Inspectors who check machined and heat-treated metal parts need a hardness reading at the bottom of narrow grooves, holes and gear roots, on parts too large to carry to a bench machine. They need a portable Leeb hardness tester: a pocket instrument that throws a small hard-tipped body at the surface, compares its rebound speed with its impact speed and shows the hardness number on the instrument itself. There is to be no cable and no separate indicator.

The user readies it by hand, sets it squarely on the work and fires it with a button. It is used on shop floors and in yards, pointing down, level or up. Metal dust gets in, so the user must be able to clean the striking parts on the spot. It is recharged from the USB leads already in the workshop.

| Item | Target or limit |
|---|---|
| Volume | 3,000 a year |
| Scale | Leeb type DL (ISO 16859): impact body 7.25 ± 0.05 g, ball radius 1.39 mm, 1.82 m/s ± 5% downward |
| Where speed is read | within 2 mm of contact |
| Directions | down, level, up |
| Access | 40 mm deep in a 5 mm hole |
| Overall size | at most 230 x 36 x 28 mm |
| Mass | at most 100 g |
| Force to ready it | at most 20 N |
| Force to fire it | at most 10 N |
| Force on the tip | 20 N, along or across |
| Misuse at the end stops | 100 N on the readying control, 50 N on the firing button |
| Running time | at least 8 h per charge |
| Charging | USB micro-B plug, 5 V |
| Cleaning | striking parts out without tools |
| Air temperature | 0 to 40 °C |

## Design

**Getting 7.25 g down a 5 mm hole**

The scale fixes mass, ball and speed: ½ x 7.25 g x 1.82² = 12.0 mJ. The hole fixes the nose. I make it 4.2 mm outside and 3.1 mm inside, with 48.7 mm standing clear of the collar.

The impact body could be one slim rod. At the hole's limit a 3.6 mm rod needs about 90 mm of steel, and its magnet shrinks to about 2.5 mm, with 40% of the area of a 4 mm one. I prefer a 2.6 mm stem, 56.2 mm long, on a 6.44 mm head, 20.3 mm long, which stays behind the nose. The head holds a 4 x 5 mm magnet; a 2.78 mm carbide ball is brazed into the stem's tip. Body and tail plug are austenitic stainless, so they don't short-circuit the magnet. Four flats on the head let air past, and four notches in the nose's rim let it out.

Pressed sideways with 20 N, the nose sees 20 x 48.7 = 974 N mm at its root. Its section modulus there is 5.1 mm³, so the nominal stress is 190 MPa. Cold-drawn 304 yields above 500.

**Reading the speed at the blow**

An optical gate would need clean windows in a dusty bore. A coil round the guide tube needs none. Its voltage peaks as a pole of the magnet passes, so I put its middle level with the magnet's front pole at contact. A shoulder on the tube sets that place. This also rules out readying the tester by pushing a sliding nose against the work: any play in the nose's return would shift contact against the coil. The nose is therefore clamped by its flange against the tube's end.

The tube is 6061 aluminium, 9.9 mm outside with a 6.5 mm bore. Stainless would add about 13 g. Aluminium conducts better and brakes the magnet more, so I saw one 0.6 mm slit beside the magnet's place at contact. The bobbin covers it and keeps dust out of the electronics.

**A spring that lets go before contact**

The impact spring must not touch the body while its speed is read. It pushes through an acetal ring that lands on a step in the bore, and the body flies the last 8 mm alone. Ring travel 16.2, flight 8 and the ball's 1.8 mm of standing out add up to 26 mm of cocking.

The spring has 0.45 mm wire, a 6.9 mm mean diameter and 22 coils: 0.056 N/mm. Compressed from 4.5 to 20.7 mm it gives ½ x 0.056 x (20.7² – 4.5²) = 11.4 mJ. Gravity adds 1.7 mJ downward. Ring, spring, air and eddy currents take their share. I estimate 1.82 m/s downward, 1.64 level and 1.54 upward.

Half the spring stroke would shorten the tester but double the cocked force from 1.2 to 2.3 N. That matters below.

**Readying and firing from the same end**

A sleeve at the rear is pushed 26.5 mm toward the tip. It carries a rod with a four-fingered catch, which snaps over a barb on the body. A return spring lifts everything again and cocks the impact spring. The button drives a pin, whose cone slopes 20° to the axis, between the fingers and frees the barb.

Pressing the button also pushes the sleeve down, so the return spring must hold it up. With 0.8 mm wire, 9.1 mm mean diameter and 22 coils it has 0.245 N/mm: 8 N at rest, 14.5 N at full stroke. Less the cocked spring and the weights, about 6.5 N holds the sleeve. I estimate 5.1 to 5.9 N to fire, dry. The doubled spring force would cut the hold to about 5.4 N, and the sleeve could sink before the shot. So the long stroke stays.

At rest the sleeve overlaps the tube by only 1.2 mm, so the tube can't guide it. The 4.95 mm rod in a brass bush does that alone, and the sleeve runs 0.2 mm clear all round. Catch and pin are hardened 420, because they rub at every shot.

**Electronics round a tube**

With the electronics beside the tube, at the 36 mm limit, the nose's axis would lie 1.5 + 4.95 = 6.5 mm from one flank and 29.5 mm from the other, which gets in the way next to a step or wall. Stacked, it is 16 mm from both. So the cell goes behind the tube, board and display in front. From the axis forward come the board's underside at 7.4, its 0.8 thickness, 2.8 for pads and glass, and a 1.5 wall: 12.5 mm. The rear matches it.

The housing is two ABS mouldings parted through the axis, so that both pull straight. The same walls in aluminium would add about 15 g and use up most of the mass margin. ABS asks for 1.5 mm walls and draft. A rib in a groove holds the tube lengthwise; four lugs in blind keyways stop it turning when the collar is undone.

**Making and buying**

At 3,000 a year the round metal parts are turned from bar, the catch rod from hard-drawn tube. The guide tube's end face, pilot and bore are cut in one chucking, and it is honed after the slit is sawn. Catch and pin are hardened; rod and pin are ground. The springs are coiled, the bobbin is moulded in PA6, and the silicone keypad is compression moulded. Ball, magnet, OLED, switches, 140 mAh cell, terminal pins and screws are bought.

**Order of assembly**

1. Braze the ball; glue in magnet and tail plug; weigh.
2. Screw the cap to the rod. Add return spring, bush, release pin, catch, button spring and button.
3. Drop ring and impact spring into the tube, screw in the bush, then slide on the sleeve and screw it to the cap.
4. Glue the wound bobbin against its shoulder. Insert the body and screw on the collar with the nose.
5. Screw board and display into the front shell, lay in the probe, close the rear shell with the cell in it, then fit pane, keypad and overlay.

**Check against the brief**

| Target | Verdict |
|---|---|
| 3,000 a year | processes suit it; not costed |
| 7.25 ± 0.05 g | to be tested: every body is weighed |
| Ball radius 1.39 mm | met: 2.78 mm ball |
| 1.82 m/s ± 5% downward | to be tested; estimate 1.82 |
| Read within 2 mm of contact | to be tested; the coil's middle is level with the pole at contact |
| Down, level, up | to be tested: level and upward blows are about 10 and 15% slow, so readings rest on a correction for direction |
| 40 mm deep in a 5 mm hole | met: 48.7 mm at 4.2 mm |
| 230 x 36 x 28 mm | met: 205 x 32 x 25.4 over the keys |
| 100 g | met: 80 g |
| Ready with 20 N | to be tested: 14.5 N from the spring, plus a short peak as the catch snaps over the barb |
| Fire with 10 N | to be tested; estimate up to 5.9 N |
| 20 N on the tip | met: 190 MPa across; along, 20 N on 5 mm² at the notches is 4 MPa |
| 100 N and 50 N at the stops | 50 N met: 8 MPa under the button, on aluminium that yields at about 275. 100 N not shown: it gives 13 MPa in the rod's thread relief, which yields above 500, and about 9 MPa of bearing on the ABS rib, but the rib's bending has still to be worked out |
| 8 h | to be tested: 0.14 Ah x 3.7 V / 0.05 W = 10.4 h |
| USB micro-B | to be tested: the shells have the socket's opening, but the charging circuit isn't drawn and must be designed first |
| Cleaning without tools | met: the collar is finger-tight, and nose and body come out with it |
| 0 to 40 °C | to be tested; a thermistor watches the cell |

Two weak spots stay open. The sleeve holds against the firing force by only 0.6 to 1.4 N; a slimmer cone on the release pin, with more button travel, must widen that. And it returns onto a metal stop: let go from the bottom, it puts an estimated 290 MPa into the rod's reliefs and 260 MPa on the brass bush, just under the brass's yield. The body then runs on 2.6 mm and its barb hits the release pin. That spares the fingers but blunts the barb, and I expect about ten such slips to use up an impact body. The sleeve's return needs a buffer, which isn't in the model yet; until then the user must ease the sleeve back.

design.py (build123d, millimetres) builds the pieces and their assembly, and ends with product, the parts list, where each made piece names the folder of its shop programs. Its other words: bodies: what moves as one, the first standing still; joins: how the copies of a body hold; joints: a tree, each at 0 in the pose drawn; after: joints that move first; holds_by: the pair that keeps a setting, or hand, or load; stops: copies that meet at the end of a range; followers: pushed along until they touch; springs: their two ends; order: each copy with the way it comes from, and how far; show: about six seconds of the product at work; stands: false if it is held, hung or bolted down; in_place: wound, tied or threaded where it sits; limbs: a latch, tab or flap that bends as part of its piece; yearly: how many are made in a year; spec: the ratings, loads, sizes and flows of such a product; harnesses: wires and cables with their ends, holds and runs, cut to length.

FILE: design.py
"""Pen-style Leeb rebound hardness tester with a slim DL nose, drawn fired and off the work."""

from functools import cache
from math import sqrt

from build123d import *


# Threads: ISO metric, (diameter, pitch). The short ones of collar, cap and rod are stronger than their thin tubes
COLLAR_THREAD, BUSH_THREAD, CAP_THREAD = (9, 0.5), (8, 0.5), (11, 0.5)
ROD_THREAD, PIN_THREAD, SET_THREAD = (4.5, 0.5), (1.6, 0.35), (3, 0.5)
RELIEF_W, RELIEF_DEPTH = 1.1, 0.65  # the depth counts in pitches
EDGE = 0.3

# Travels
COCKED, OVERTRAVEL, FREE_FLIGHT, BUTTON_TRAVEL, KEY_TRAVEL = 26, 0.5, 8, 2, 0.25
STROKE = COCKED + OVERTRAVEL

# Nose
NOSE_D, NOSE_BORE, NOSE_L, BALL_OUT = 4.2, 3.1, 56.7, 1.8
VENT_W, VENT_L, NOSE_TURN = 0.6, 1.4, -65
COLLAR_D, COLLAR_L, COLLAR_CHAMFER = 13.5, 10.5, 2
SET_AT, SET_SINK, SET_L, SET_ANGLES = 5, 3.8, 3, (0, -90)
SEAT_D, SEAT_L, NOSE_FLANGE_D, NOSE_FLANGE_L = 6, 7, 8, 1
REGISTER_D, REGISTER_L, FIT = 8.2, 2.5, 0.02  # H7 bores that centre nose and guide tube
SPIGOT_D, SPIGOT_L, COLLAR_TAP_L = 12, 4.3, 4.5

# Guide tube
TUBE_D = 9.9
TUBE_BORE, SPRING_BORE, TUBE_PILOT_L, TUBE_STUD, TUBE_TAP_L = 6.5, 7.6, 2.4, 7, 7
TUBE_SEAT_D, TUBE_GROOVE_D, TUBE_GROOVE_W = 9.5, 8.6, 1.85
SLIT_W, SLIT_RUN, SLIT_SAW, SLIT_DEPTH = 0.6, 6, 8, 2.2
KEYWAY_W, KEYWAY_OVER = 1.5, 0.4

# Impact body, 7.25 g with ball, magnet and plug
BALL_D = 2.78  # Leeb type DL
BODY_D, BODY_L, BODY_FLATS = 6.44, 20.3, 5.6
STEM_D, STEM_L, CUP_D = 2.6, 56.2, 2.2
MAGNET_D, MAGNET_L, POCKET_D = 4, 5, 4.2
PLUG_D, PLUG_L, FLANGE_D, FLANGE_L = POCKET_D - 0.05, 4, 4.8, 0.6
NECK_D, NECK_L, BARB_D, BARB_TIP, BARB_L, BARB_LAND = 1.8, 4.4, 2.4, 1.5, 1.9, 0.3

# Catch, release and loading parts
CATCH_L, HUB_D, HUB_L, CATCH_TAP_L, CATCH_CORE_L = 25, 6, 7, 5.9, 6.5
FINGER_D, FINGER_TIP, FINGER_TAPER, FINGER_SLIT, FINGER_SWING = 4.15, 3.6, 3, 0.8, 2.2
HOOK_D, HOOK_L, CHAMBER_D, CHAMBER_L, CATCH_BORE = 1.9, 1.2, 2.5, 4.5, 3.5
ROD_D, ROD_BORE, ROD_STUD, ROD_CAP_STUD = 4.95, 2.2, 5.1, 7.9
ROD_FLATS, ROD_FLATS_AT, ROD_FLATS_L = 4, 3.5, 3
PIN_D, PIN_HEAD_D, CONE_TIP, CONE_L, PIN_STUD, TOMMY_D, TOMMY_AT = 2, 3.4, 1.7, 2.3, 4, 0.8, 9
RING_D, RING_BORE, RING_L = 7.4, 5.4, 4
BUSH_BORE, BUSH_STUD, BUSH_FLANGE, BUSH_FLATS, GUIDE_D = 5, 6.1, 3, 9, 7.8
RECESS_D, RECESS_L = 6.3, 6  # the catch's hub nests in the bush and stops on this floor
SLEEVE_D, SLEEVE_L, SLEEVE_Z = 13, 62, 132.5
GROOVES, GROOVE_AT, GROOVE_PITCH, GROOVE_R, GROOVE_DEPTH = 23, 19, 1.5, 0.5, 0.45
SLEEVE_BORE, SLEEVE_TAP_L, SLEEVE_CORE_L = 10.3, 7, 8.5  # clear of the tube: the rod alone guides
CAP_HEAD, CAP_EDGE, BUTTON_BORE, BUTTON_D, BUTTON_OUT = 4, 0.5, 6.5, 6.46, 6.5
CAP_STUD, CAP_GUIDE, CAP_POCKET_D = 6, 8.2, 5.6
BUTTON_IN, BUTTON_TAP_L, BUTTON_CORE_L = 3, 5, 6.5

# Coil springs: wire, outside diameter, active coils, free length
IMPACT_SPRING, RETURN_SPRING, BUTTON_SPRING = (0.45, 7.35, 22, 39.5), (0.8, 9.9, 22, 84.5), (0.4, 5.3, 5, 9)

# Pick-up coil
BOBBIN_BORE, BOBBIN_CORE, BOBBIN_D, CHEEK, COIL_D, COIL_L = TUBE_SEAT_D + 0.05, 11.2, 14.2, 0.85, 13.4, 3
BOBBIN_TAIL, LEAD_NOTCH = 13, 1.2
TERMINAL_D, TERMINAL_L, TERMINAL_AT, TERMINAL_PITCH, BLOCK_W, BLOCK_TOP = 0.8, 5, 6.5, 2.5, 2.2, 8.2

# Housing. Its pieces have X along the probe, Y toward the display's edge and Z out of the face
HOUSING_Z, HALF_DEPTH, WALL, CORNER_R, DRAFT = 82.5, 12.5, 1.5, 2.5, 1
HALF_WIDTH, FACE_HALF = 16, 14.8
PARTING = [(-16, HALF_WIDTH), (-17.7, 10), (-17.7, -10.3), (-13, -HALF_WIDTH),
           (15.6, -HALF_WIDTH), (21, -5.6), (21, 5.6), (17.8, HALF_WIDTH)]
FACE = [(-15.5, FACE_HALF), (-15.3, 7), (-14.5, -7), (-13.7, -FACE_HALF),
        (13.7, -FACE_HALF), (14.6, -5), (15.2, 5), (15.5, FACE_HALF)]
SNOUT_X, SNOUT_R, FLARE_X, FLARE_R, FLARE_END = -20.8, 10.5, -18.5, 11.9, -14.5
RIM, OVERLAY_T, FILM_PLAY = 0.9, 0.15, 0.2
GRIPS, GRIP_PITCH = 5, 5.9
WINDOW, WINDOW_Y, WINDOW_R = (23, 12), 6.2, 0.8
PANE_T, PANE_LAP = 0.75, 0.7
KEYS, KEY_W, KEY_R, KEY_RISE = [(-9, -4.7), (-3, -6.4), (3, -6.4), (9, -4.7)], 4.4, 0.8, 0.4
KEY_SPAN, MAT_W, MAT_T = 5.2, 6.4, 0.5  # the opening under each key, and the web round it
PORT_W, PORT_Z = 8.2, (4.4, 7.7)  # USB micro-B socket
BOSSES, BOSS_D, PILOT_D, PILOT_L = [(-15.3, 8.5), (-15.3, -8.5), (16.3, 8), (16.3, -8)], 3.6, 1.35, (5, 7)
SCREW, SCREW_SEAT, SCREW_HOLE, WELL_D, WELL_WALL = (1.7, 8), 4, 2, 3.5, 1
RIB_X, RIB_T, SADDLE_T, SQUEEZE = BOSSES[0][0], 1.1, 1.5, 0.1
LUGS, LUG_PLAY = [(RIB_X, 3, 3.85), (16.3, 5.4, 4.35)], 0.05  # place, length, and the keyway's floor from the axis
TAB_W, TAB_H, TAB_PITCH, TAB_PLAY = 1.1, 2, 17.7, 0.15
POSTS, POST_D, POST_PILOT, BOARD_SCREW = [(-9, -10.7), (9, -10.7)], 3.2, 1.1, (1.4, 3.5)
LEDGES, SOUND_SLOT = (1, 12), (4, 1.2)
PROPS, PROP_W = [(-13.1, 12.2), (13.1, 12.2)], 2.6

# Electronics
BOARD_Z, BOARD_T, BOARD_W, BOARD_TOP, BOARD_BOTTOM, BOARD_HOLE = 7.4, 0.8, 27.5, 28, 24, 1.6
USB_Y, CELL_SOCKET, COIL_SOCKET = 12.5, (0, -10.5), (-9.3, 10.9)
GLASS, GLASS_Y, GLASS_LEDGE, GLASS_PLAY, GLASS_STOP = (24.7, 16.6, 1.4), 5, 2.8, 0.25, 0.5
PAD, PAD_AT = (4, 12, 2), [(-10, 6.4), (10, 6.4)]
TAIL_W, TAIL_T, TAIL_FOLD_Y, TAIL_END_Y = 10, 0.1, -1.5, 5
SWITCH_W, SWITCH_BASE, SWITCH_H, SWITCH_STEM = 5.1, 1.2, 3.5, 2
CELL, CELL_AT, PATCH_W, TAPE_T, INSULATOR_T = (20, 25, 4), (2, 0), 16, 0.5, 0.1

# Lengths and heights that follow
BODY_Z = TUBE_Z = BALL_OUT + NOSE_L
BALL_Z = BODY_Z - STEM_L + CUP_D / 2 - BALL_D / sqrt(2)
COLLAR_Z, COLLAR_ALL = BODY_Z - NOSE_FLANGE_L - SEAT_L, COLLAR_L + SPIGOT_L
TUBE_GROOVE_AT = HOUSING_Z + RIB_X - TUBE_Z
PLUG_Z, POCKET_L = BODY_Z + BODY_L, PLUG_L + MAGNET_L + 0.2
MAGNET_Z = PLUG_Z - POCKET_L
COIL_Z = MAGNET_Z + BALL_OUT  # level with the magnet's front pole as the ball strikes
TUBE_SEAT_L = COIL_Z + BOBBIN_TAIL - TUBE_Z
SLIT_AT = TUBE_SEAT_L - (BOBBIN_TAIL + COIL_L) / 2
TERMINALS = [Pos(-BLOCK_TOP, 0, TERMINAL_AT + s * TERMINAL_PITCH / 2) * Rot(Y=-90) for s in (-1, 1)]
RING_Z = PLUG_Z + BALL_OUT + FREE_FLIGHT
CATCH_Z, FINGER_L = PLUG_Z + FLANGE_L + NECK_L + COCKED - HOOK_L, CATCH_L - HUB_L
ROD_Z = CATCH_Z + CATCH_L
BUSH_Z = ROD_Z - RECESS_L
TUBE_L = BUSH_Z + BUSH_STUD - TUBE_Z
CAP_L = CAP_GUIDE + CAP_STUD + CAP_HEAD
CAP_Z = SLEEVE_Z + SLEEVE_L + CAP_HEAD - CAP_L
ROD_L = CAP_Z - ROD_Z
BUSH_L = CAP_Z - STROKE - BUSH_Z
BUTTON_Z, BUTTON_L = CAP_Z + CAP_L - BUTTON_IN, BUTTON_IN + BUTTON_OUT
PIN_Z = CATCH_Z + HOOK_L + CHAMBER_L
PIN_HEAD_L, PIN_L = ROD_Z - ROD_STUD - PIN_Z, BUTTON_Z - PIN_Z
BODY_TRAVEL = COCKED + CHAMBER_L - BARB_L  # the barb meets the release pin before the flange can reach the fingers
IMPACT_SEATS = RING_Z + RING_L, BUSH_Z
RETURN_SEATS = BUSH_Z + BUSH_STUD + BUSH_FLANGE, CAP_Z + CAP_GUIDE
BUTTON_SEATS = CAP_Z + CAP_GUIDE, BUTTON_Z
CEILING, BOARD_FACE, OVERLAY_Z = HALF_DEPTH - WALL, BOARD_Z + BOARD_T, HALF_DEPTH - OVERLAY_T
CELL_Z = TAPE_T - CEILING
HOUSING = Plane((0, 0, HOUSING_Z), x_dir=(0, 0, 1), z_dir=(0, -1, 0)).location
ON_BASE = (Align.CENTER, Align.CENTER, Align.MIN)


def barrel(d, z0, z1, mode=Mode.ADD):
    with Locations((0, 0, (z0 + z1) / 2)):
        Cylinder(d / 2, abs(z1 - z0), mode=mode)


def bore(d, z0, z1):
    barrel(d, z0, z1, Mode.SUBTRACT)


def cone(d0, z0, d1, z1, mode=Mode.ADD):
    with Locations((0, 0, z0)):
        Cone(d0 / 2, d1 / 2, z1 - z0, align=ON_BASE, mode=mode)


def rims(d, *heights):
    """The round edges of that diameter at those heights."""
    return [e for e in edges().filter_by(GeomType.CIRCLE)
            if abs(2 * e.radius - d) < 1e-3 and any(abs(e.arc_center.Z - z) < 1e-3 for z in heights)]


def core_d(thread):
    return thread[0] - thread[1]


def relief_d(thread):
    return thread[0] - 2 * RELIEF_DEPTH * thread[1]


def stud(thread, shoulder, tip, lead=EDGE):
    """An outside thread with a relief at its shoulder and a chamfer at its tip."""
    barrel(relief_d(thread), shoulder, tip)
    barrel(thread[0], shoulder + (RELIEF_W if tip > shoulder else -RELIEF_W), tip)
    chamfer(rims(thread[0], tip), lead)


def spanner_flats(across, z, length):
    with Locations((0, -across, z), (0, across, z)):
        Box(2 * across, across, length, mode=Mode.SUBTRACT)


def make_nose_tube():
    flange = NOSE_L - NOSE_FLANGE_L
    with BuildPart() as nose:
        barrel(NOSE_D, 0, NOSE_L)
        barrel(SEAT_D - FIT / 2, flange - SEAT_L, flange)  # a thick shank takes the set screws
        barrel(NOSE_FLANGE_D, flange, NOSE_L)  # the collar draws it square onto the guide tube's end
        chamfer(rims(SEAT_D - FIT / 2, flange - SEAT_L), EDGE / 2)
        bore(NOSE_BORE, 0, NOSE_L)
        with PolarLocations(0, 2, angular_range=180):
            Box(2 * NOSE_D, VENT_W, VENT_L, align=ON_BASE, mode=Mode.SUBTRACT)
    return nose.part


def make_collar():
    with BuildPart() as collar:
        barrel(COLLAR_D, 0, COLLAR_L)
        barrel(SPIGOT_D, COLLAR_L, COLLAR_ALL)
        chamfer(rims(COLLAR_D, 0), COLLAR_CHAMFER)
        chamfer(rims(COLLAR_D, COLLAR_L) + rims(SPIGOT_D, COLLAR_ALL), EDGE)
        fillet(rims(COLLAR_D, COLLAR_CHAMFER), COLLAR_CHAMFER)
        bore(SEAT_D, 0, SEAT_L)
        bore(REGISTER_D, SEAT_L, COLLAR_ALL)
        chamfer(rims(SEAT_D, SEAT_L), EDGE / 2)
        bore(core_d(COLLAR_THREAD), SEAT_L + REGISTER_L, COLLAR_ALL)
        bore(COLLAR_THREAD[0], COLLAR_ALL - COLLAR_TAP_L, COLLAR_ALL)
        with Locations([Rot(Z=a) * Pos(COLLAR_D / 2, 0, SET_AT) * Rot(Y=90) for a in SET_ANGLES]):
            CounterSinkHole(SET_THREAD[0] / 2, SET_SINK / 2, (COLLAR_D - core_d(SET_THREAD)) / 2, 90)
    return collar.part


def make_guide_tube():
    with BuildPart() as tube:
        barrel(TUBE_D, TUBE_SEAT_L, TUBE_L)
        barrel(TUBE_SEAT_D, TUBE_STUD, TUBE_SEAT_L)  # its shoulder places the coil
        chamfer(rims(TUBE_D, TUBE_L), EDGE)
        groove = TUBE_GROOVE_AT - TUBE_GROOVE_W / 2, TUBE_GROOVE_AT + TUBE_GROOVE_W / 2
        bore(TUBE_D, *groove)
        barrel(TUBE_GROOVE_D, *groove)
        stud(COLLAR_THREAD, TUBE_STUD, TUBE_PILOT_L, (COLLAR_THREAD[0] - REGISTER_D + FIT) / 2)
        barrel(REGISTER_D - FIT, 0, TUBE_PILOT_L)
        chamfer(rims(REGISTER_D - FIT, 0), EDGE / 3)
        bore(TUBE_BORE, 0, TUBE_L)
        bore(SPRING_BORE, RING_Z - TUBE_Z, TUBE_L)
        bore(BUSH_THREAD[0], TUBE_L - TUBE_TAP_L, TUBE_L)
        with BuildSketch(Plane.ZX):  # a sawn slit lessens eddy currents, and the bobbin covers it
            with Locations((SLIT_AT, (TUBE_SEAT_D + SLIT_SAW) / 2 - SLIT_DEPTH)):
                SlotCenterToCenter(SLIT_RUN, SLIT_SAW)
        extrude(amount=SLIT_W / 2, both=True, mode=Mode.SUBTRACT)
        for x, length, floor in LUGS:  # blind keyways for the shells' lugs
            for side in (-1, 1):
                with BuildSketch(Plane.ZX.offset(side * floor)):
                    with Locations((HOUSING_Z + x - TUBE_Z, 0)):
                        SlotOverall(length + 2 * KEYWAY_OVER, KEYWAY_W)
                extrude(amount=side * TUBE_D, mode=Mode.SUBTRACT)
    return tube.part


def make_impact_body():
    """Its lands run unbroken from end to end, so that no edge meets the step in the bore."""
    with BuildPart() as body:
        barrel(BODY_D, 0, BODY_L)
        chamfer(rims(BODY_D, 0, BODY_L), EDGE / 2)
        Box(BODY_FLATS, BODY_FLATS, BODY_L, align=ON_BASE, mode=Mode.INTERSECT)  # four flats let the air pass
        barrel(STEM_D, -STEM_L, 0)
        cone(CUP_D, -STEM_L, 0, CUP_D / 2 - STEM_L, Mode.SUBTRACT)  # seat of the ball
        bore(POCKET_D, BODY_L - POCKET_L, BODY_L)
    return body.part


def make_tail_plug():
    ledge = FLANGE_L + NECK_L
    with BuildPart() as plug:
        barrel(PLUG_D, -PLUG_L, 0)
        chamfer(rims(PLUG_D, -PLUG_L), EDGE)
        barrel(FLANGE_D, 0, FLANGE_L)
        barrel(NECK_D, FLANGE_L, ledge)
        barrel(BARB_D, ledge, ledge + BARB_LAND)
        cone(BARB_D, ledge + BARB_LAND, BARB_TIP, ledge + BARB_L)
    return plug.part


def make_thrust_ring():
    """Lands on the step in the guide tube, so that the impact body flies on without the spring."""
    with BuildPart() as ring:
        barrel(RING_D, 0, RING_L)
        bore(RING_BORE, 0, RING_L)
    return ring.part


def make_catch():
    with BuildPart() as catch:
        cone(FINGER_TIP, 0, FINGER_D, FINGER_TAPER)
        barrel(FINGER_D, FINGER_TAPER, FINGER_L)
        cone(FINGER_D, FINGER_L, HUB_D, FINGER_L + 1)
        barrel(HUB_D, FINGER_L + 1, CATCH_L)
        bore(HOOK_D, 0, HOOK_L)
        chamfer(rims(HOOK_D, 0), EDGE)
        bore(CHAMBER_D, HOOK_L, CATCH_L)
        bore(CATCH_BORE, HOOK_L + CHAMBER_L, CATCH_L)
        bore(core_d(ROD_THREAD), CATCH_L - CATCH_CORE_L, CATCH_L)
        bore(ROD_THREAD[0], CATCH_L - CATCH_TAP_L, CATCH_L)
        with PolarLocations(0, 2, angular_range=180):
            Box(2 * HUB_D, FINGER_SLIT, FINGER_L, align=ON_BASE, mode=Mode.SUBTRACT)
    return catch.part


def make_catch_rod():
    with BuildPart() as rod:
        barrel(ROD_D, 0, ROD_L)
        stud(ROD_THREAD, 0, -ROD_STUD)
        stud(ROD_THREAD, ROD_L, ROD_L + ROD_CAP_STUD)
        bore(ROD_BORE, -ROD_STUD, ROD_L + ROD_CAP_STUD)
        spanner_flats(ROD_FLATS, ROD_FLATS_AT, ROD_FLATS_L)
    return rod.part


def make_release_pin():
    with BuildPart() as pin:
        cone(CONE_TIP, 0, PIN_HEAD_D, CONE_L)
        barrel(PIN_HEAD_D, CONE_L, PIN_HEAD_L)
        barrel(PIN_D, PIN_HEAD_L, PIN_L)
        stud(PIN_THREAD, PIN_L, PIN_L + PIN_STUD)
        with Locations((0, 0, TOMMY_AT)):  # a wire through the catch's slit holds it while the button is screwed on
            Cylinder(TOMMY_D / 2, 2 * PIN_HEAD_D, rotation=(0, 90, 0), mode=Mode.SUBTRACT)
    return pin.part


def make_guide_bush():
    with BuildPart() as bush:
        barrel(TUBE_D, BUSH_STUD, BUSH_STUD + BUSH_FLANGE)
        barrel(GUIDE_D, BUSH_STUD, BUSH_L)
        chamfer(rims(GUIDE_D, BUSH_L) + rims(TUBE_D, BUSH_STUD), EDGE)
        stud(BUSH_THREAD, BUSH_STUD, 0)
        bore(BUSH_BORE, 0, BUSH_L)
        bore(RECESS_D, 0, RECESS_L)
        chamfer(rims(RECESS_D, 0), EDGE / 2)
        spanner_flats(BUSH_FLATS, BUSH_STUD + BUSH_FLANGE / 2, BUSH_FLANGE)
    return bush.part


def make_loading_sleeve():
    with BuildPart() as sleeve:
        barrel(SLEEVE_D, 0, SLEEVE_L)
        chamfer(rims(SLEEVE_D, 0), EDGE)
        chamfer(rims(SLEEVE_D, SLEEVE_L), EDGE / 3)
        with Locations([(0, 0, GROOVE_AT + i * GROOVE_PITCH) for i in range(GROOVES)]):
            Torus(SLEEVE_D / 2 + GROOVE_R - GROOVE_DEPTH, GROOVE_R, mode=Mode.SUBTRACT)
        bore(SLEEVE_BORE, 0, SLEEVE_L)
        chamfer(rims(SLEEVE_BORE, 0), EDGE)
        bore(core_d(CAP_THREAD), SLEEVE_L - SLEEVE_CORE_L, SLEEVE_L)
        bore(CAP_THREAD[0], SLEEVE_L - SLEEVE_TAP_L, SLEEVE_L)
    return sleeve.part


def make_end_cap():
    with BuildPart() as cap:
        barrel(SLEEVE_D, CAP_L - CAP_HEAD, CAP_L)
        stud(CAP_THREAD, CAP_L - CAP_HEAD, CAP_GUIDE)
        barrel(GUIDE_D, 0, CAP_GUIDE)
        chamfer(rims(SLEEVE_D, CAP_L), CAP_EDGE)
        chamfer(rims(GUIDE_D, 0), EDGE)
        bore(ROD_THREAD[0], 0, CAP_GUIDE)
        bore(CAP_POCKET_D, CAP_GUIDE, CAP_L)
        bore(BUTTON_BORE, CAP_L - BUTTON_IN - BUTTON_TRAVEL, CAP_L)
    return cap.part


def make_release_button():
    with BuildPart() as button:
        barrel(BUTTON_D, 0, BUTTON_L)
        chamfer(rims(BUTTON_D, BUTTON_L), EDGE)
        chamfer(rims(BUTTON_D, 0), EDGE / 3)
        bore(core_d(PIN_THREAD), 0, BUTTON_CORE_L)
        bore(PIN_THREAD[0], 0, BUTTON_TAP_L)
    return button.part


def make_spring(spring, seats):
    """The room that the fitted spring takes"""
    wire, outer = spring[:2]
    with BuildPart() as room:
        barrel(outer, 0, seats[1] - seats[0])
        bore(outer - 2 * wire, 0, seats[1] - seats[0])
    return room.part


def make_bobbin():
    """The winding's ends pass the notch in the cheek to two terminal pins."""
    end = COIL_L / 2 + CHEEK
    with BuildPart() as bobbin:
        barrel(BOBBIN_D, COIL_L / 2, end)
        with Locations((-BOBBIN_D / 2, 0, 0)):
            Box(BOBBIN_D, LEAD_NOTCH, BOBBIN_D, mode=Mode.SUBTRACT)
        barrel(BOBBIN_D, -end, -COIL_L / 2)
        barrel(BOBBIN_CORE, -end, BOBBIN_TAIL)
        with BuildSketch(Plane.ZY.offset(BLOCK_TOP)):
            with Locations((TERMINAL_AT, 0)):
                SlotCenterToCenter(TERMINAL_PITCH, BLOCK_W)
        extrude(amount=-BLOCK_TOP / 2, taper=-DRAFT)
        with Locations(TERMINALS):
            Cylinder((TERMINAL_D - 0.08) / 2, TERMINAL_L, mode=Mode.SUBTRACT)
        cone(BOBBIN_BORE + 0.1, -end, BOBBIN_BORE, BOBBIN_TAIL, Mode.SUBTRACT)
    return bobbin.part


def make_coil():
    with BuildPart() as coil:
        barrel(COIL_D, -COIL_L / 2, COIL_L / 2)
        bore(BOBBIN_CORE, -COIL_L / 2, COIL_L / 2)
    return coil.part


def outline(z, inset=0, blend=1):
    """The housing's plan at height z, from the parting's shape (blend 0) to the face's (1)."""
    with BuildSketch(Plane.XY.offset(z)) as plan:
        Polygon([Vector(p) * (1 - blend) + Vector(f) * blend for p, f in zip(PARTING, FACE)], align=None)
        if inset:
            offset(amount=-inset, kind=Kind.INTERSECTION)
        fillet(plan.vertices(), CORNER_R - inset)
    return plan.sketch


@cache
def hull(inset, side):
    """The solid front (side 1) or rear (-1) half of the housing, inset from its skin."""
    end, r, flare = SNOUT_X + inset, SNOUT_R - inset, FLARE_R - inset
    with BuildPart() as half:
        loft([outline(u * (HALF_DEPTH - inset), inset, (u + 3 * u**3) / 4) for u in (0, 0.25, 0.5, 0.75, 1)])
        with BuildSketch() as snout:
            with BuildLine():
                Polyline((FLARE_END, flare), (FLARE_END + 3, flare - 1), (FLARE_END + 3, 0), (end - 0.4, 0),
                         (end + 0.4, r - 0.1), (FLARE_X + inset / 2, r))
                TangentArc((FLARE_X + inset / 2, r), (FLARE_END, flare), tangent=(1, 0.08))
            make_face()
            if not inset:
                fillet(snout.vertices().sort_by(Axis.X)[1], RIM)
        revolve(axis=Axis.X, revolution_arc=180)
    return half.part if side > 0 else half.part.mirror(Plane.XY)


def boss(places, d, z0, z1, mode=Mode.ADD):
    """Round bosses, or holes, that widen by the draft from z0 to z1."""
    with BuildSketch(Plane.XY.offset(z0)) as ends:
        with Locations(places):
            Circle(d / 2)
    extrude(ends.sketch, z1 - z0, taper=-DRAFT, mode=mode)


def screw_wells(width, floor):
    """Wells that run out through the housing's ends, so that no feather edge is left beside them."""
    with BuildPart() as wells:
        with BuildSketch(Plane.XY.offset(floor)):
            with Locations([Pos(x, y) * Rot(Z=180 * (x < 0)) * Pos(X=WELL_D) for x, y in BOSSES]):
                SlotCenterToCenter(2 * WELL_D, width)
        extrude(amount=-HALF_DEPTH, taper=-DRAFT)
    return wells.part


def saddle_rib(side):
    with BuildSketch() as top:
        with Locations((RIB_X, 0)):
            Rectangle(SADDLE_T, 2 * BOSSES[0][1])
    extrude(top.sketch, side * HALF_DEPTH, taper=-DRAFT * 0.6)


def lugs(side):
    """They stand in the guide tube's keyways and keep the housing from turning."""
    with BuildPart() as keys:
        for x, length, floor in LUGS:
            with BuildSketch(Plane.XY.offset(side * (floor + LUG_PLAY))):
                with Locations((x, 0)):
                    SlotOverall(length, KEYWAY_W - 2 * LUG_PLAY)
            extrude(amount=side * HALF_DEPTH, taper=-DRAFT * 0.6)
        add(hull(WALL / 3, side), mode=Mode.INTERSECT)
    return keys.part


def probe_seats():
    """Saddles that squeeze the guide tube, and room round collar and bobbin."""
    with BuildPart() as seats:
        for d, x in ((TUBE_GROOVE_D - SQUEEZE, RIB_X), (TUBE_D - SQUEEZE, PARTING[5][0] - 1), (SPIGOT_D + 0.4, SNOUT_X + 1),
                     (BOBBIN_D + 0.6, COIL_Z - HOUSING_Z - 0.5)):
            with Locations((x, 0, 0)):
                Cylinder(d / 2, 3 * WALL, rotation=(0, 90, 0))
    return seats.part


def flank_notch(width, x, y, floor):
    """An opening in a flank, from its floor out through the parting."""
    with BuildPart() as notch:
        with BuildSketch(Plane.XY.offset(floor)):
            with Locations((x, y)):
                Rectangle(width, 3 * WALL)
        extrude(amount=-1.5 * floor, taper=-DRAFT)
    return notch.part


def port_notch():
    return flank_notch(PORT_W, 0, HALF_WIDTH, PORT_Z[1])


def sound_notch():
    return flank_notch(SOUND_SLOT[0], GRIP_PITCH / 2, -HALF_WIDTH, -SOUND_SLOT[1])


def grip_grooves(side):
    """Vee grooves across both flanks."""
    for s in (-1, 1):
        with BuildSketch() as vees:
            with Locations((0, s * (HALF_WIDTH + 0.6))):
                with GridLocations(GRIP_PITCH, 0, GRIPS, 1):
                    Rectangle(1, 1, rotation=45)
        extrude(vees.sketch, HALF_WIDTH, dir=(0, s * (FACE_HALF - HALF_WIDTH - 0.2), side * HALF_DEPTH), mode=Mode.SUBTRACT)


def make_front_shell():
    with BuildPart() as inside:
        boss(BOSSES, BOSS_D, 0, HALF_DEPTH)
        boss(POSTS, POST_D, BOARD_FACE, HALF_DEPTH)
        saddle_rib(1)
        with BuildSketch(Plane.XY.offset(BOARD_FACE)):  # ledges centre the display and carry the board
            ledges = [(GLASS_PLAY, y) for y in LEDGES] + [(-GLASS_STOP, GLASS_Y - (GLASS[1] + RIB_T) / 2 - GLASS_PLAY)]
            with Locations([(s * (GLASS[0] / 2 + gap + 2 * WALL), y) for s in (-1, 1) for gap, y in ledges]):
                Rectangle(4 * WALL, RIB_T)
        extrude(amount=HALF_DEPTH - BOARD_FACE, taper=-DRAFT)
        add(hull(WALL / 2, 1), mode=Mode.INTERSECT)
    with BuildPart() as shell:
        add(hull(0, 1))
        add(hull(WALL, 1), mode=Mode.SUBTRACT)
        with BuildSketch(Plane.XY.offset(CEILING)):  # the sloping wall stands back from the display's edge
            with Locations((0, GLASS_Y + GLASS[1] / 2)):
                Rectangle(GLASS[0] + 2 * GLASS_PLAY, 3 * GLASS_PLAY)
        extrude(amount=BOARD_FACE - CEILING, taper=-DRAFT, mode=Mode.SUBTRACT)
        add(inside.part)
        add(probe_seats(), mode=Mode.SUBTRACT)
        add(lugs(1))
        grip_grooves(1)
        boss(BOSSES[:2], PILOT_D - 0.1, PILOT_L[0], 0, Mode.SUBTRACT)
        boss(BOSSES[2:], PILOT_D - 0.2, PILOT_L[1], 0, Mode.SUBTRACT)
        boss(POSTS, POST_PILOT - 0.05, BOARD_Z + BOARD_SCREW[1] + 0.5, BOARD_FACE, Mode.SUBTRACT)
        extrude(outline(OVERLAY_Z, RIM - FILM_PLAY), WALL, mode=Mode.SUBTRACT)
        extrude(pane_outline(OVERLAY_Z - PANE_T, FILM_PLAY / 2), WALL, mode=Mode.SUBTRACT)
        extrude(key_squares(OVERLAY_Z - MAT_T, MAT_W + FILM_PLAY), WALL, mode=Mode.SUBTRACT)
        with BuildSketch(Plane.XY.offset(HALF_DEPTH)):
            with Locations((0, WINDOW_Y)):
                RectangleRounded(*WINDOW, WINDOW_R)
            add(key_squares(0, KEY_SPAN))
        extrude(amount=-2 * WALL, taper=DRAFT, mode=Mode.SUBTRACT)
        add(port_notch(), mode=Mode.SUBTRACT)
    return shell.part


def make_rear_shell():
    """The front's mirror image outside, with wells for the screws"""
    with BuildPart() as inside:
        boss(BOSSES, SCREW_HOLE + 2 * WELL_WALL, 0, -HALF_DEPTH)
        add(screw_wells(WELL_D + 2 * WELL_WALL, WELL_WALL - SCREW_SEAT))
        saddle_rib(-1)
        with BuildSketch():
            with GridLocations(TAB_PITCH, 2 * (HALF_WIDTH - WALL), 2, 2):
                Rectangle(RIB_T, 2 * (TAB_W + TAB_PLAY))
            with Locations(PROPS), Locations((0, PROP_W / 2)):
                Rectangle(RIB_T, 2 * PROP_W)
        extrude(amount=-HALF_DEPTH, taper=-DRAFT * 0.6)
        add(hull(WALL / 2, -1), mode=Mode.INTERSECT)
        with BuildSketch():  # props back the board's far edge against the keys
            with Locations(PROPS):
                Rectangle(RIB_T, PROP_W)
        extrude(amount=BOARD_Z - 0.1, taper=DRAFT * 0.6)
        with BuildSketch():  # tabs on those ribs line up the front shell
            with GridLocations(TAB_PITCH, 2 * (HALF_WIDTH - WALL - TAB_PLAY) - TAB_W, 2, 2):
                Rectangle(RIB_T, TAB_W)
        extrude(amount=TAB_H, taper=DRAFT)
    with BuildPart() as shell:
        add(hull(0, -1))
        add(hull(WALL, -1), mode=Mode.SUBTRACT)
        add(inside.part)
        add(probe_seats(), mode=Mode.SUBTRACT)
        grip_grooves(-1)
        add(screw_wells(WELL_D, -SCREW_SEAT), mode=Mode.SUBTRACT)
        boss(BOSSES, SCREW_HOLE - 0.1, -SCREW_SEAT, 0, Mode.SUBTRACT)
        add(lugs(-1))
        with BuildSketch():  # the tongue closes the socket's notch
            with Locations((0, HALF_WIDTH - WALL / 2)):
                Rectangle(PORT_W, WALL - TAB_PLAY / 3)
        extrude(amount=PORT_Z[0], taper=DRAFT)
        add(sound_notch(), mode=Mode.SUBTRACT)
    return shell.part


def key_squares(z, width):
    with BuildSketch(Plane.XY.offset(z)) as plan:
        with Locations(KEYS):
            RectangleRounded(width, width, KEY_R + (width - KEY_W) / 2)
    return plan.sketch


def make_keypad():
    with BuildPart() as keypad:
        extrude(key_squares(-MAT_T, MAT_W), MAT_T)
        extrude(key_squares(0, KEY_W), OVERLAY_T + KEY_RISE)
        fillet(keypad.edges().group_by(Axis.Z)[-1], EDGE)
    return keypad.part


def overlay_outline():
    with BuildSketch() as plan:
        add(outline(0, RIM))
        add(key_squares(0, KEY_W + 2 * FILM_PLAY), mode=Mode.SUBTRACT)
        with Locations((0, WINDOW_Y)):
            RectangleRounded(*WINDOW, WINDOW_R, mode=Mode.SUBTRACT)
    return plan.sketch


def make_overlay():
    """Hard-coated polyester, sold with its adhesive and liner."""
    with BuildPart() as overlay:
        extrude(overlay_outline(), OVERLAY_T)
    return overlay.part


def pane_outline(z, play=0):
    with BuildSketch(Plane.XY.offset(z)) as plan:
        with Locations((0, WINDOW_Y)):
            RectangleRounded(*(side + 2 * (PANE_LAP + play) for side in WINDOW), WINDOW_R + PANE_LAP)
    return plan.sketch


def make_window_pane():
    """A stiff tinted lens over the display, bonded on a ledge under the overlay."""
    with BuildPart() as pane:
        extrude(pane_outline(0), PANE_T)
    return pane.part


def make_circuit_board():
    with BuildPart() as board:
        with BuildSketch() as plan:
            Polygon((-BOARD_BOTTOM / 2, -BOARD_W / 2), (BOARD_BOTTOM / 2, -BOARD_W / 2),
                    (BOARD_TOP / 2, BOARD_W / 2), (-BOARD_TOP / 2, BOARD_W / 2), align=None)
            fillet(plan.vertices(), 1)
            with Locations(BOSSES[0]):
                Circle(BOSS_D / 2 + 0.5, mode=Mode.SUBTRACT)
            with Locations(POSTS):
                Circle(BOARD_HOLE / 2, mode=Mode.SUBTRACT)
        extrude(amount=BOARD_T)
    return board.part


def cell_patch(thickness):
    with BuildPart() as sheet:
        with BuildSketch():
            RectangleRounded(CELL[0] - 1, PATCH_W, 1)
        extrude(amount=thickness)
    return sheet.part


def make_cell_tape():
    return cell_patch(TAPE_T)


def make_cell_insulator():
    return cell_patch(INSULATOR_T)


def make_display_pad():
    """Foam that is sticky on both faces, drawn free; it presses the glass against the shell."""
    with BuildPart() as pad:
        with BuildSketch():
            RectangleRounded(*PAD[:2], 1)
        extrude(amount=PAD[2])
    return pad.part


def make_terminal_pin():
    with BuildPart() as pin:
        Cylinder(TERMINAL_D / 2, TERMINAL_L)
    return pin.part


def make_ball():
    with BuildPart() as ball:
        Sphere(BALL_D / 2)
    return ball.part


def make_magnet():
    with BuildPart() as magnet:
        barrel(MAGNET_D, 0, MAGNET_L)
        chamfer(rims(MAGNET_D, 0, MAGNET_L), 0.15)
    return magnet.part


def make_set_screw():
    with BuildPart() as screw:
        barrel(SET_THREAD[0], -SET_L, 0)
        chamfer(rims(SET_THREAD[0], -SET_L), 0.35)
        with BuildSketch():
            RegularPolygon(0.75, 6, major_radius=False)
        extrude(amount=-1.5, mode=Mode.SUBTRACT)
    return screw.part


def make_tapping_screw(d, length):
    head_d, head_h, point = 1.9 * d, 0.83 * d, 0.8 * d
    with BuildPart() as screw:
        cone(0.2 * d, -length, d, point - length)
        barrel(d, point - length, 0)
        barrel(head_d, 0, head_h)
        chamfer(rims(head_d, head_h), 0.3 * d)
        with Locations(Pos(Z=head_h), Pos(Z=head_h) * Rot(Z=90)):
            Box(d, d / 4, d, mode=Mode.SUBTRACT)
    return screw.part


def make_display():
    """Its face lies on z = 0; the flex tail folds under the glass onto the board."""
    length, width, thick = GLASS
    drop = CEILING - BOARD_FACE
    with BuildPart() as display:
        with Locations((0, GLASS_Y, -thick / 4)):
            Box(length, width, thick / 2)
        with Locations((0, GLASS_Y + GLASS_LEDGE / 2, -thick / 2)):
            Box(length, width - GLASS_LEDGE, thick)
        with BuildSketch(Plane.YZ):
            with BuildLine():
                FilletPolyline((TAIL_FOLD_Y, -thick / 2), (TAIL_FOLD_Y, TAIL_T / 2 - drop), (TAIL_END_Y, TAIL_T / 2 - drop), radius=1)
            trace(line_width=TAIL_T)
        extrude(amount=TAIL_W / 2, both=True)
    return display.part


def make_switch_body():
    with BuildPart() as body:
        Box(SWITCH_W, SWITCH_W, SWITCH_BASE, align=ON_BASE)
        chamfer(body.edges().filter_by(Axis.Z), 1)
        bore(SWITCH_STEM + 0.1, SWITCH_BASE / 2 - KEY_TRAVEL, SWITCH_BASE)
    return body.part


def make_switch_stem():
    with BuildPart() as stem:
        barrel(SWITCH_STEM, SWITCH_BASE / 2, SWITCH_H)
    return stem.part


def make_cell():
    with BuildPart() as cell:
        Box(*CELL, align=ON_BASE)
        fillet(cell.edges().filter_by(Axis.Y), 0.3 * CELL[2])
    return cell.part

if __name__ == "__main__":
    set_screw, shell_screw, board_screw = make_set_screw(), make_tapping_screw(*SCREW), make_tapping_screw(*BOARD_SCREW)
    switch_body, switch_stem, terminal, pad = make_switch_body(), make_switch_stem(), make_terminal_pin(), make_display_pad()
    on_nose = Pos(SEAT_D / 2 + SET_L, 0, COLLAR_Z + SET_AT) * Rot(Y=90)
    assembly = Compound(children=[
        Pos(Z=TUBE_Z) * make_guide_tube(),  # Guide tube-1
        Pos(Z=COLLAR_Z) * Rot(Z=NOSE_TURN) * make_collar(),  # Collar-1
        Pos(Z=BALL_OUT) * Rot(Z=NOSE_TURN) * make_nose_tube(),  # Nose tube-1
        *[Rot(Z=NOSE_TURN + a) * on_nose * set_screw for a in SET_ANGLES],  # Set screw
        Pos(Z=BODY_Z) * make_impact_body(),  # Impact body-1
        Pos(Z=BALL_Z) * make_ball(),  # Ball-1
        Pos(Z=MAGNET_Z) * make_magnet(),  # Magnet-1
        Pos(Z=PLUG_Z) * make_tail_plug(),  # Tail plug-1
        Pos(Z=RING_Z) * make_thrust_ring(),  # Thrust ring-1
        Pos(Z=IMPACT_SEATS[0]) * make_spring(IMPACT_SPRING, IMPACT_SEATS),  # Impact spring-1
        Pos(Z=BUSH_Z) * make_guide_bush(),  # Guide bush-1
        Pos(Z=CATCH_Z) * make_catch(),  # Catch-1
        Pos(Z=ROD_Z) * make_catch_rod(),  # Catch rod-1
        Pos(Z=RETURN_SEATS[0]) * make_spring(RETURN_SPRING, RETURN_SEATS),  # Return spring-1
        Pos(Z=SLEEVE_Z) * make_loading_sleeve(),  # Loading sleeve-1
        Pos(Z=CAP_Z) * make_end_cap(),  # End cap-1
        Pos(Z=PIN_Z) * make_release_pin(),  # Release pin-1
        Pos(Z=BUTTON_SEATS[0]) * make_spring(BUTTON_SPRING, BUTTON_SEATS),  # Button spring-1
        Pos(Z=BUTTON_Z) * make_release_button(),  # Release button-1
        Pos(Z=COIL_Z) * make_bobbin(),  # Bobbin-1
        Pos(Z=COIL_Z) * make_coil(),  # Coil-1
        *[Pos(Z=COIL_Z) * place * terminal for place in TERMINALS],  # Terminal pin
        HOUSING * make_front_shell(),  # Front shell-1
        HOUSING * make_rear_shell(),  # Rear shell-1
        *[HOUSING * Pos(x, y, -SCREW_SEAT) * Rot(X=180) * shell_screw for x, y in BOSSES],  # Shell screw
        HOUSING * Pos(Z=OVERLAY_Z) * make_overlay(),  # Overlay-1
        HOUSING * Pos(Z=OVERLAY_Z) * make_keypad(),  # Keypad-1
        HOUSING * Pos(Z=OVERLAY_Z - PANE_T) * make_window_pane(),  # Window pane-1
        HOUSING * Pos(Z=CEILING) * make_display(),  # Display-1
        *[HOUSING * Pos(x, y, BOARD_FACE) * pad for x, y in PAD_AT],  # Display pad
        HOUSING * Pos(Z=BOARD_Z) * make_circuit_board(),  # Circuit board-1
        *[HOUSING * Pos(x, y, BOARD_Z) * Rot(X=180) * board_screw for x, y in POSTS],  # Board screw
        *[HOUSING * Pos(x, y, BOARD_FACE) * switch_body for x, y in KEYS],  # Switch body
        *[HOUSING * Pos(x, y, BOARD_FACE) * switch_stem for x, y in KEYS],  # Switch stem
        HOUSING * Pos(*CELL_AT, -CEILING) * make_cell_tape(),  # Cell tape-1
        HOUSING * Pos(*CELL_AT, CELL_Z) * make_cell(),  # Cell-1
        HOUSING * Pos(*CELL_AT, CELL_Z + CELL[2]) * make_cell_insulator(),  # Cell insulator-1
    ])


def made(name, material, finish, *threads):
    """threads: (thread, male, from z, to z)"""
    listed = [{"male": male, "d": d, "pitch": pitch, "from": [0, 0, z0], "to": [0, 0, z1]} for (d, pitch), male, z0, z1 in threads]
    return {name: {"folder": name.lower().replace(" ", "_"), "material": material, "finish": finish, "threads": listed}}


def housed(x, y, z):
    """A point of the housing in the product's frame."""
    return list((HOUSING * Pos(x, y, z)).position)


def slide(name, on, moves, at, axis, travel):
    return {"name": name, "type": "slide", "on": on, "moves": moves, "at": at, "axis": axis, "range": [0, travel]}


def put(way, travel, *copies):
    return {"put": list(copies), "from": way, "travel": travel}


def copies(name, places):
    return [f"{name}-{i + 1}" for i in range(len(places))]


UP, DOWN, FRONT, BACK, LEFT = [0, 0, 1], [0, 0, -1], [0, -1, 0], [0, 1, 0], [-1, 0, 0]
KEY_NAMES = ["menu key", "up key", "down key", "power key"]
FINGERS = {f"finger {i + 1}": corner for i, corner in enumerate([(1, 1), (-1, 1), (-1, -1), (1, -1)])}
FINGER_ROOT = (FINGER_D + CATCH_BORE) / 4 / sqrt(2)
CELL_LOOP = [(8, -10.5, 0), (4, -8.5, 0), (0, -8, -3.5), (-5, -9.5, -2.5), (-1, -11.5, -2)]  # slack beside the guide tube
COIL_LOOP = [(-4, 11, -4), (-7, 11.5, -4.8)]
THREAD_LOCKED = [("Catch-1", "Catch rod-1"), ("End cap-1", "Catch rod-1"), ("Release button-1", "Release pin-1"),
                 ("Guide bush-1", "Guide tube-1"), ("Loading sleeve-1", "End cap-1"), ("Set screw-1", "Collar-1"), ("Set screw-2", "Collar-1")]
SWITCH = "tactile switch 5.1 x 5.1 x 3.5, surface mount, 1.6 N"

product = {
    "name": "Portable Leeb hardness tester",
    "yearly": 3000,
    "stands": False,
    "pieces": {
        **made("Guide tube", "aluminium 6061-T6", "#b00c14 anodised",
               (COLLAR_THREAD, True, TUBE_PILOT_L, TUBE_STUD - RELIEF_W), (BUSH_THREAD, False, TUBE_L, TUBE_L - TUBE_TAP_L)),
        **made("Collar", "stainless steel 303", "stainless steel", (COLLAR_THREAD, False, COLLAR_ALL, COLLAR_ALL - COLLAR_TAP_L)),
        **made("Nose tube", "stainless steel 304", "stainless steel"),  # cold-drawn bar, yield over 500 MPa
        **made("Impact body", "stainless steel 304", "stainless steel"),
        **made("Tail plug", "stainless steel 303", "stainless steel"),
        **made("Thrust ring", "acetal (POM)", "white plastic"),
        **made("Guide bush", "brass C360", "brass", (BUSH_THREAD, True, 0, BUSH_STUD - RELIEF_W)),
        **made("Catch", "stainless steel 420", "stainless steel", (ROD_THREAD, False, CATCH_L, CATCH_L - CATCH_TAP_L)),
        **made("Catch rod", "stainless steel 304", "stainless steel",  # hard-drawn tube, yield over 500 MPa
               (ROD_THREAD, True, -ROD_STUD, -RELIEF_W), (ROD_THREAD, True, ROD_L + ROD_CAP_STUD, ROD_L + RELIEF_W)),
        **made("Loading sleeve", "aluminium 6061-T6", "aluminium", (CAP_THREAD, False, SLEEVE_L, SLEEVE_L - SLEEVE_TAP_L)),
        **made("End cap", "aluminium 6061-T6", "aluminium",
               (CAP_THREAD, True, CAP_GUIDE, CAP_GUIDE + CAP_STUD - RELIEF_W), (ROD_THREAD, False, 0, CAP_GUIDE)),
        **made("Release pin", "stainless steel 420", "stainless steel", (PIN_THREAD, True, PIN_L + PIN_STUD, PIN_L + RELIEF_W)),
        **made("Release button", "stainless steel 303", "stainless steel", (PIN_THREAD, False, 0, BUTTON_TAP_L)),
        **made("Impact spring", "spring steel", "steel"),
        **made("Return spring", "spring steel", "steel"),
        **made("Button spring", "spring steel", "steel"),
        **made("Bobbin", "PA6", "white plastic"),
        **made("Coil", "copper winding", "copper"),
        **made("Front shell", "ABS", "black plastic"),
        **made("Rear shell", "ABS", "black plastic"),
        **made("Overlay", "polyester film", "#050505 plastic"),
        **made("Keypad", "silicone", "black rubber"),
        **made("Window pane", "PC", "#031406 clear"),
        **made("Circuit board", "FR4", "green plastic"),
        **made("Display pad", "foam", "grey foam"),
        **made("Cell tape", "foam", "grey foam"),
        **made("Cell insulator", "polyimide film", "amber plastic"),
        "Ball": {"bought": "tungsten carbide ball 2.78, 1600 HV", "material": "tungsten carbide", "finish": "steel", "grams": 0.17},
        "Magnet": {"bought": f"MAGNET {MAGNET_D}x{MAGNET_L}"},
        "Terminal pin": {"bought": f"knurled bobbin pin {TERMINAL_D} x {TERMINAL_L}, tinned", "material": "brass", "finish": "tin", "grams": 0.02},
        "Set screw": {"bought": f"ISO4026 M{SET_THREAD[0]}x{SET_L}", "finish": "blackened steel"},
        "Shell screw": {"bought": "TAPPING {}x{}".format(*SCREW)},
        "Board screw": {"bought": "TAPPING {}x{}".format(*BOARD_SCREW)},
        "Display": {"bought": "OLED display 0.96 inch, 128 x 64, green, 3.3 V 0.03 W, 14-way I2C solder tail", "material": "glass",
                    "finish": "#06300f plastic", "grams": 1.4},
        "Switch body": {"bought": SWITCH, "material": "pa6", "finish": "black plastic", "grams": 0.08},
        "Switch stem": {"bought": SWITCH, "material": "pom", "finish": "white plastic", "grams": 0.02},
        "Cell": {"bought": "lithium polymer pouch cell 402023, 3.7 V, 140 mAh, 25 long with its protection board, 10k thermistor and leads",
                 "material": "foil pouch, lithium polymer", "finish": "silver foil", "grams": 4},
    },
    "bodies": {  # a spring is listed with one of the two bodies that it bears on
        "frame": ["Guide tube-1"],
        "sleeve": ["Loading sleeve-1", "End cap-1", "Catch rod-1", "Catch-1", "Button spring-1"],
        "button": ["Release button-1", "Release pin-1"],
        "striker": ["Impact body-1", "Ball-1", "Magnet-1", "Tail plug-1"],
        "ring": ["Thrust ring-1", "Impact spring-1"],
        **{name: [stem] for name, stem in zip(KEY_NAMES, copies("Switch stem", KEYS))},
    },
    "joins": [
        ["Ball-1", "Impact body-1", "solder"],  # silver-brazed by torch; the filler fills the cup behind the ball
        ["Magnet-1", "Impact body-1", "glue"],
        ["Tail plug-1", "Impact body-1", "glue"],  # retaining compound; the flange takes the blow
        *[[*pair, "glue"] for pair in THREAD_LOCKED],  # screwed, with thread locker
        ["Coil-1", "Bobbin-1", "glue"],  # varnish
        ["Bobbin-1", "Guide tube-1", "glue"],  # a bead round its end at the shoulder, beyond the slit
        *[[pin, "Bobbin-1", "press"] for pin in copies("Terminal pin", TERMINALS)],
        ["Overlay-1", "Front shell-1", "glue"],
        ["Window pane-1", "Overlay-1", "glue"],
        ["Window pane-1", "Front shell-1", "glue"],
        *[[pad, other, "glue"] for pad in copies("Display pad", PAD_AT) for other in ("Circuit board-1", "Display-1")],
        ["Display-1", "Circuit board-1", "solder"],
        *[[switch, "Circuit board-1", "solder"] for switch in copies("Switch body", KEYS)],
        ["Cell tape-1", "Rear shell-1", "glue"],
        ["Cell-1", "Cell tape-1", "glue"],
        ["Cell insulator-1", "Cell-1", "glue"],
    ],
    "joints": [
        slide("load", "frame", "sleeve", [0, 0, SLEEVE_Z], DOWN, STROKE),
        slide("release", "sleeve", "button", [0, 0, BUTTON_Z], DOWN, BUTTON_TRAVEL),
        slide("impact", "frame", "striker", [0, 0, PLUG_Z], UP, BODY_TRAVEL) | {"holds_by": ["finger 1", "Tail plug-1"]},
        slide("thrust", "frame", "ring", [0, 0, RING_Z], UP, PLUG_Z + BODY_TRAVEL - RING_Z),
        # the rubber keys go in with the stems
        *[slide(name, "frame", name, housed(*at, HALF_DEPTH), BACK, KEY_TRAVEL) for name, at in zip(KEY_NAMES, KEYS)],
    ],
    "limbs": [{"name": name, "of": "Catch-1", "box": [[min(0, x * HUB_D), min(0, y * HUB_D), -1], [max(0, x * HUB_D), max(0, y * HUB_D), FINGER_L]],
               "at": [x * FINGER_ROOT, y * FINGER_ROOT, CATCH_Z + FINGER_L], "axis": [y, -x, 0], "range": [0, FINGER_SWING]}
              for name, (x, y) in FINGERS.items()],
    "followers": [
        {"joint": "thrust", "between": ["Thrust ring-1", "Impact body-1"], "toward": -1},
        *[{"joint": name, "between": [name, "Tail plug-1", "Release pin-1"], "toward": -1} for name in FINGERS],
    ],
    "stops": [
        {"joint": "load", "at": 0, "between": ["Catch-1", "Guide bush-1"]},
        {"joint": "load", "at": STROKE, "between": ["End cap-1", "Guide bush-1"]},
        {"joint": "release", "at": 0, "between": ["Release pin-1", "Catch rod-1"]},
        {"joint": "release", "at": BUTTON_TRAVEL, "between": ["Release button-1", "End cap-1"]},
        {"joint": "impact", "at": 0, "between": ["Impact body-1", "Nose tube-1"]},
        {"joint": "impact", "at": BODY_TRAVEL, "between": ["Tail plug-1", "Release pin-1"]},
        {"joint": "thrust", "at": 0, "between": ["Thrust ring-1", "Guide tube-1"]},
    ],
    "springs": [{"copy": copy, "from": [lower, [0, 0, seats[0]]], "to": [upper, [0, 0, seats[1]]]} for copy, lower, upper, seats in (
        ("Impact spring-1", "ring", "frame", IMPACT_SEATS),
        ("Return spring-1", "frame", "sleeve", RETURN_SEATS),
        ("Button spring-1", "sleeve", "button", BUTTON_SEATS))],
    "harnesses": [
        {"name": "Coil leads", "after": "Coil-1",
         "ends": {"coil": {"on": "Terminal pin-1", "by": "solder", "at": [1 - BLOCK_TOP - TERMINAL_L / 2, TERMINAL_D / 2, COIL_Z + TERMINAL_AT],
                           "out": BACK, "row": UP, "pitch": TERMINAL_PITCH},
                  "board": {"board": "Circuit board-1", "ref": "J3", "after": "@probe"}},
         "runs": [["coil", 22, *[housed(*p) for p in COIL_LOOP], "board"]],
         "wires": [["COIL", "coil.1", "board.1", "AWG32 silicone white", 0.001], ["MID", "coil.2", "board.2", "AWG32 silicone blue", 0.001]]},
        {"name": "Cell leads", "after": "@probe",
         "ends": {"cell": {"on": "Cell-1", "by": "lead", "at": housed(CELL_AT[0] + 6, CELL_AT[1] - CELL[1] / 2 + 1.5, CELL_Z + CELL[2]),
                           "out": FRONT, "row": UP, "pitch": 1},
                  "board": {"board": "Circuit board-1", "ref": "J2"}},
         "runs": [["cell", 32, *[housed(*p) for p in CELL_LOOP], "board"]],
         "wires": [["VBAT", "cell.1", "board.1", "AWG32 silicone red", 0.1], ["NTC", "cell.2", "board.2", "AWG32 silicone yellow", 0.001],
                   ["GND", "cell.3", "board.3", "AWG32 silicone black", 0.1]]},
    ],
    "order": [
        {"group": "striker", "steps": [
            {"put": ["Impact body-1"]}, put(DOWN, 5, "Ball-1"), put(UP, 12, "Magnet-1"), put(UP, 6, "Tail plug-1")]},
        {"group": "loader", "steps": [  # the bush is pushed back to bare the rod's flats while the catch is tightened
            {"put": ["Catch rod-1"]}, put(UP, 20, "End cap-1"), put(DOWN, 70, "Return spring-1"), put(DOWN, 35, "Guide bush-1"),
            put(DOWN, 80, "Release pin-1"), put(DOWN, 25, "Catch-1"), put(UP, 15, "Button spring-1"), put(UP, 8, "Release button-1")]},
        {"group": "nose", "steps": [
            {"put": ["Collar-1"]}, put(UP, 70, "Nose tube-1"),
            *[put(list(Vector(1, 0).rotate(Axis.Z, NOSE_TURN + a)), 8, screw) for a, screw in zip(SET_ANGLES, copies("Set screw", SET_ANGLES))]]},
        {"group": "pick-up", "steps": [
            {"put": ["Bobbin-1"]}, put(LEFT, 5, *copies("Terminal pin", TERMINALS)), {"put": ["Coil-1"], "in_place": "wound"}]},
        {"group": "probe", "steps": [
            {"put": ["Guide tube-1"]}, put(UP, 55, "Thrust ring-1"), put(UP, 50, "Impact spring-1"), put(UP, 35, "@loader"),
            put(DOWN, 140, "Loading sleeve-1"), put(DOWN, 18, "@pick-up"), put(DOWN, 25, "@striker"), put(DOWN, 70, "@nose")]},
        {"group": "board", "steps": [  # the switches are reflowed with the other parts
            {"put": ["Circuit board-1"]}, put(FRONT, 6, *copies("Switch body", KEYS), *copies("Switch stem", KEYS)),
            put(FRONT, 6, *copies("Display pad", PAD_AT)), put(FRONT, 8, "Display-1")]},
        {"group": "back", "steps": [
            {"put": ["Rear shell-1"]}, put(FRONT, 20, "Cell tape-1"), put(FRONT, 20, "Cell-1"), put(FRONT, 20, "Cell insulator-1")]},
        {"put": ["Front shell-1"]},
        put(BACK, 20, "@board"),
        put(BACK, 15, *copies("Board screw", POSTS)),
        put(BACK, 15, "@probe"),
        put(BACK, 20, "@back"),
        put(BACK, 20, *copies("Shell screw", BOSSES)),
        put(FRONT, 5, "Window pane-1"),
        put(FRONT, 5, "Keypad-1"),
        put(FRONT, 5, "Overlay-1"),
    ],
    "show": [
        {"move": {"power key": KEY_TRAVEL}, "seconds": 0.3},
        {"move": {"power key": 0}, "light": True, "seconds": 0.3},
        {"move": {"load": STROKE}, "seconds": 1.5},
        {"move": {"load": COCKED}, "seconds": 0.2},
        {"move": {"load": 0, "impact": COCKED}, "seconds": 1.5},
        {"move": {"release": BUTTON_TRAVEL}, "seconds": 0.7},
        {"move": {"impact": BALL_OUT}, "seconds": 0.2},
        {"move": {"impact": COCKED * 0.7}, "seconds": 0.2},
        {"move": {"impact": 0}, "seconds": 0.4},
        {"move": {"release": 0}, "seconds": 0.6},
    ],
    "spec": {
        "size": [32, 25, 205], "grams": 80, "volts": 3.7, "watts": 0.05, "run_hours": 10,
        "mates": [["Circuit board-1", "USB micro-B"]],
        "loads": [{"on": "Nose tube-1", "newtons": 20, "way": UP, "at": [0, 0, BALL_OUT]},
                  {"joint": "load", "newtons": 100}, {"joint": "release", "newtons": 50}],
    },
}
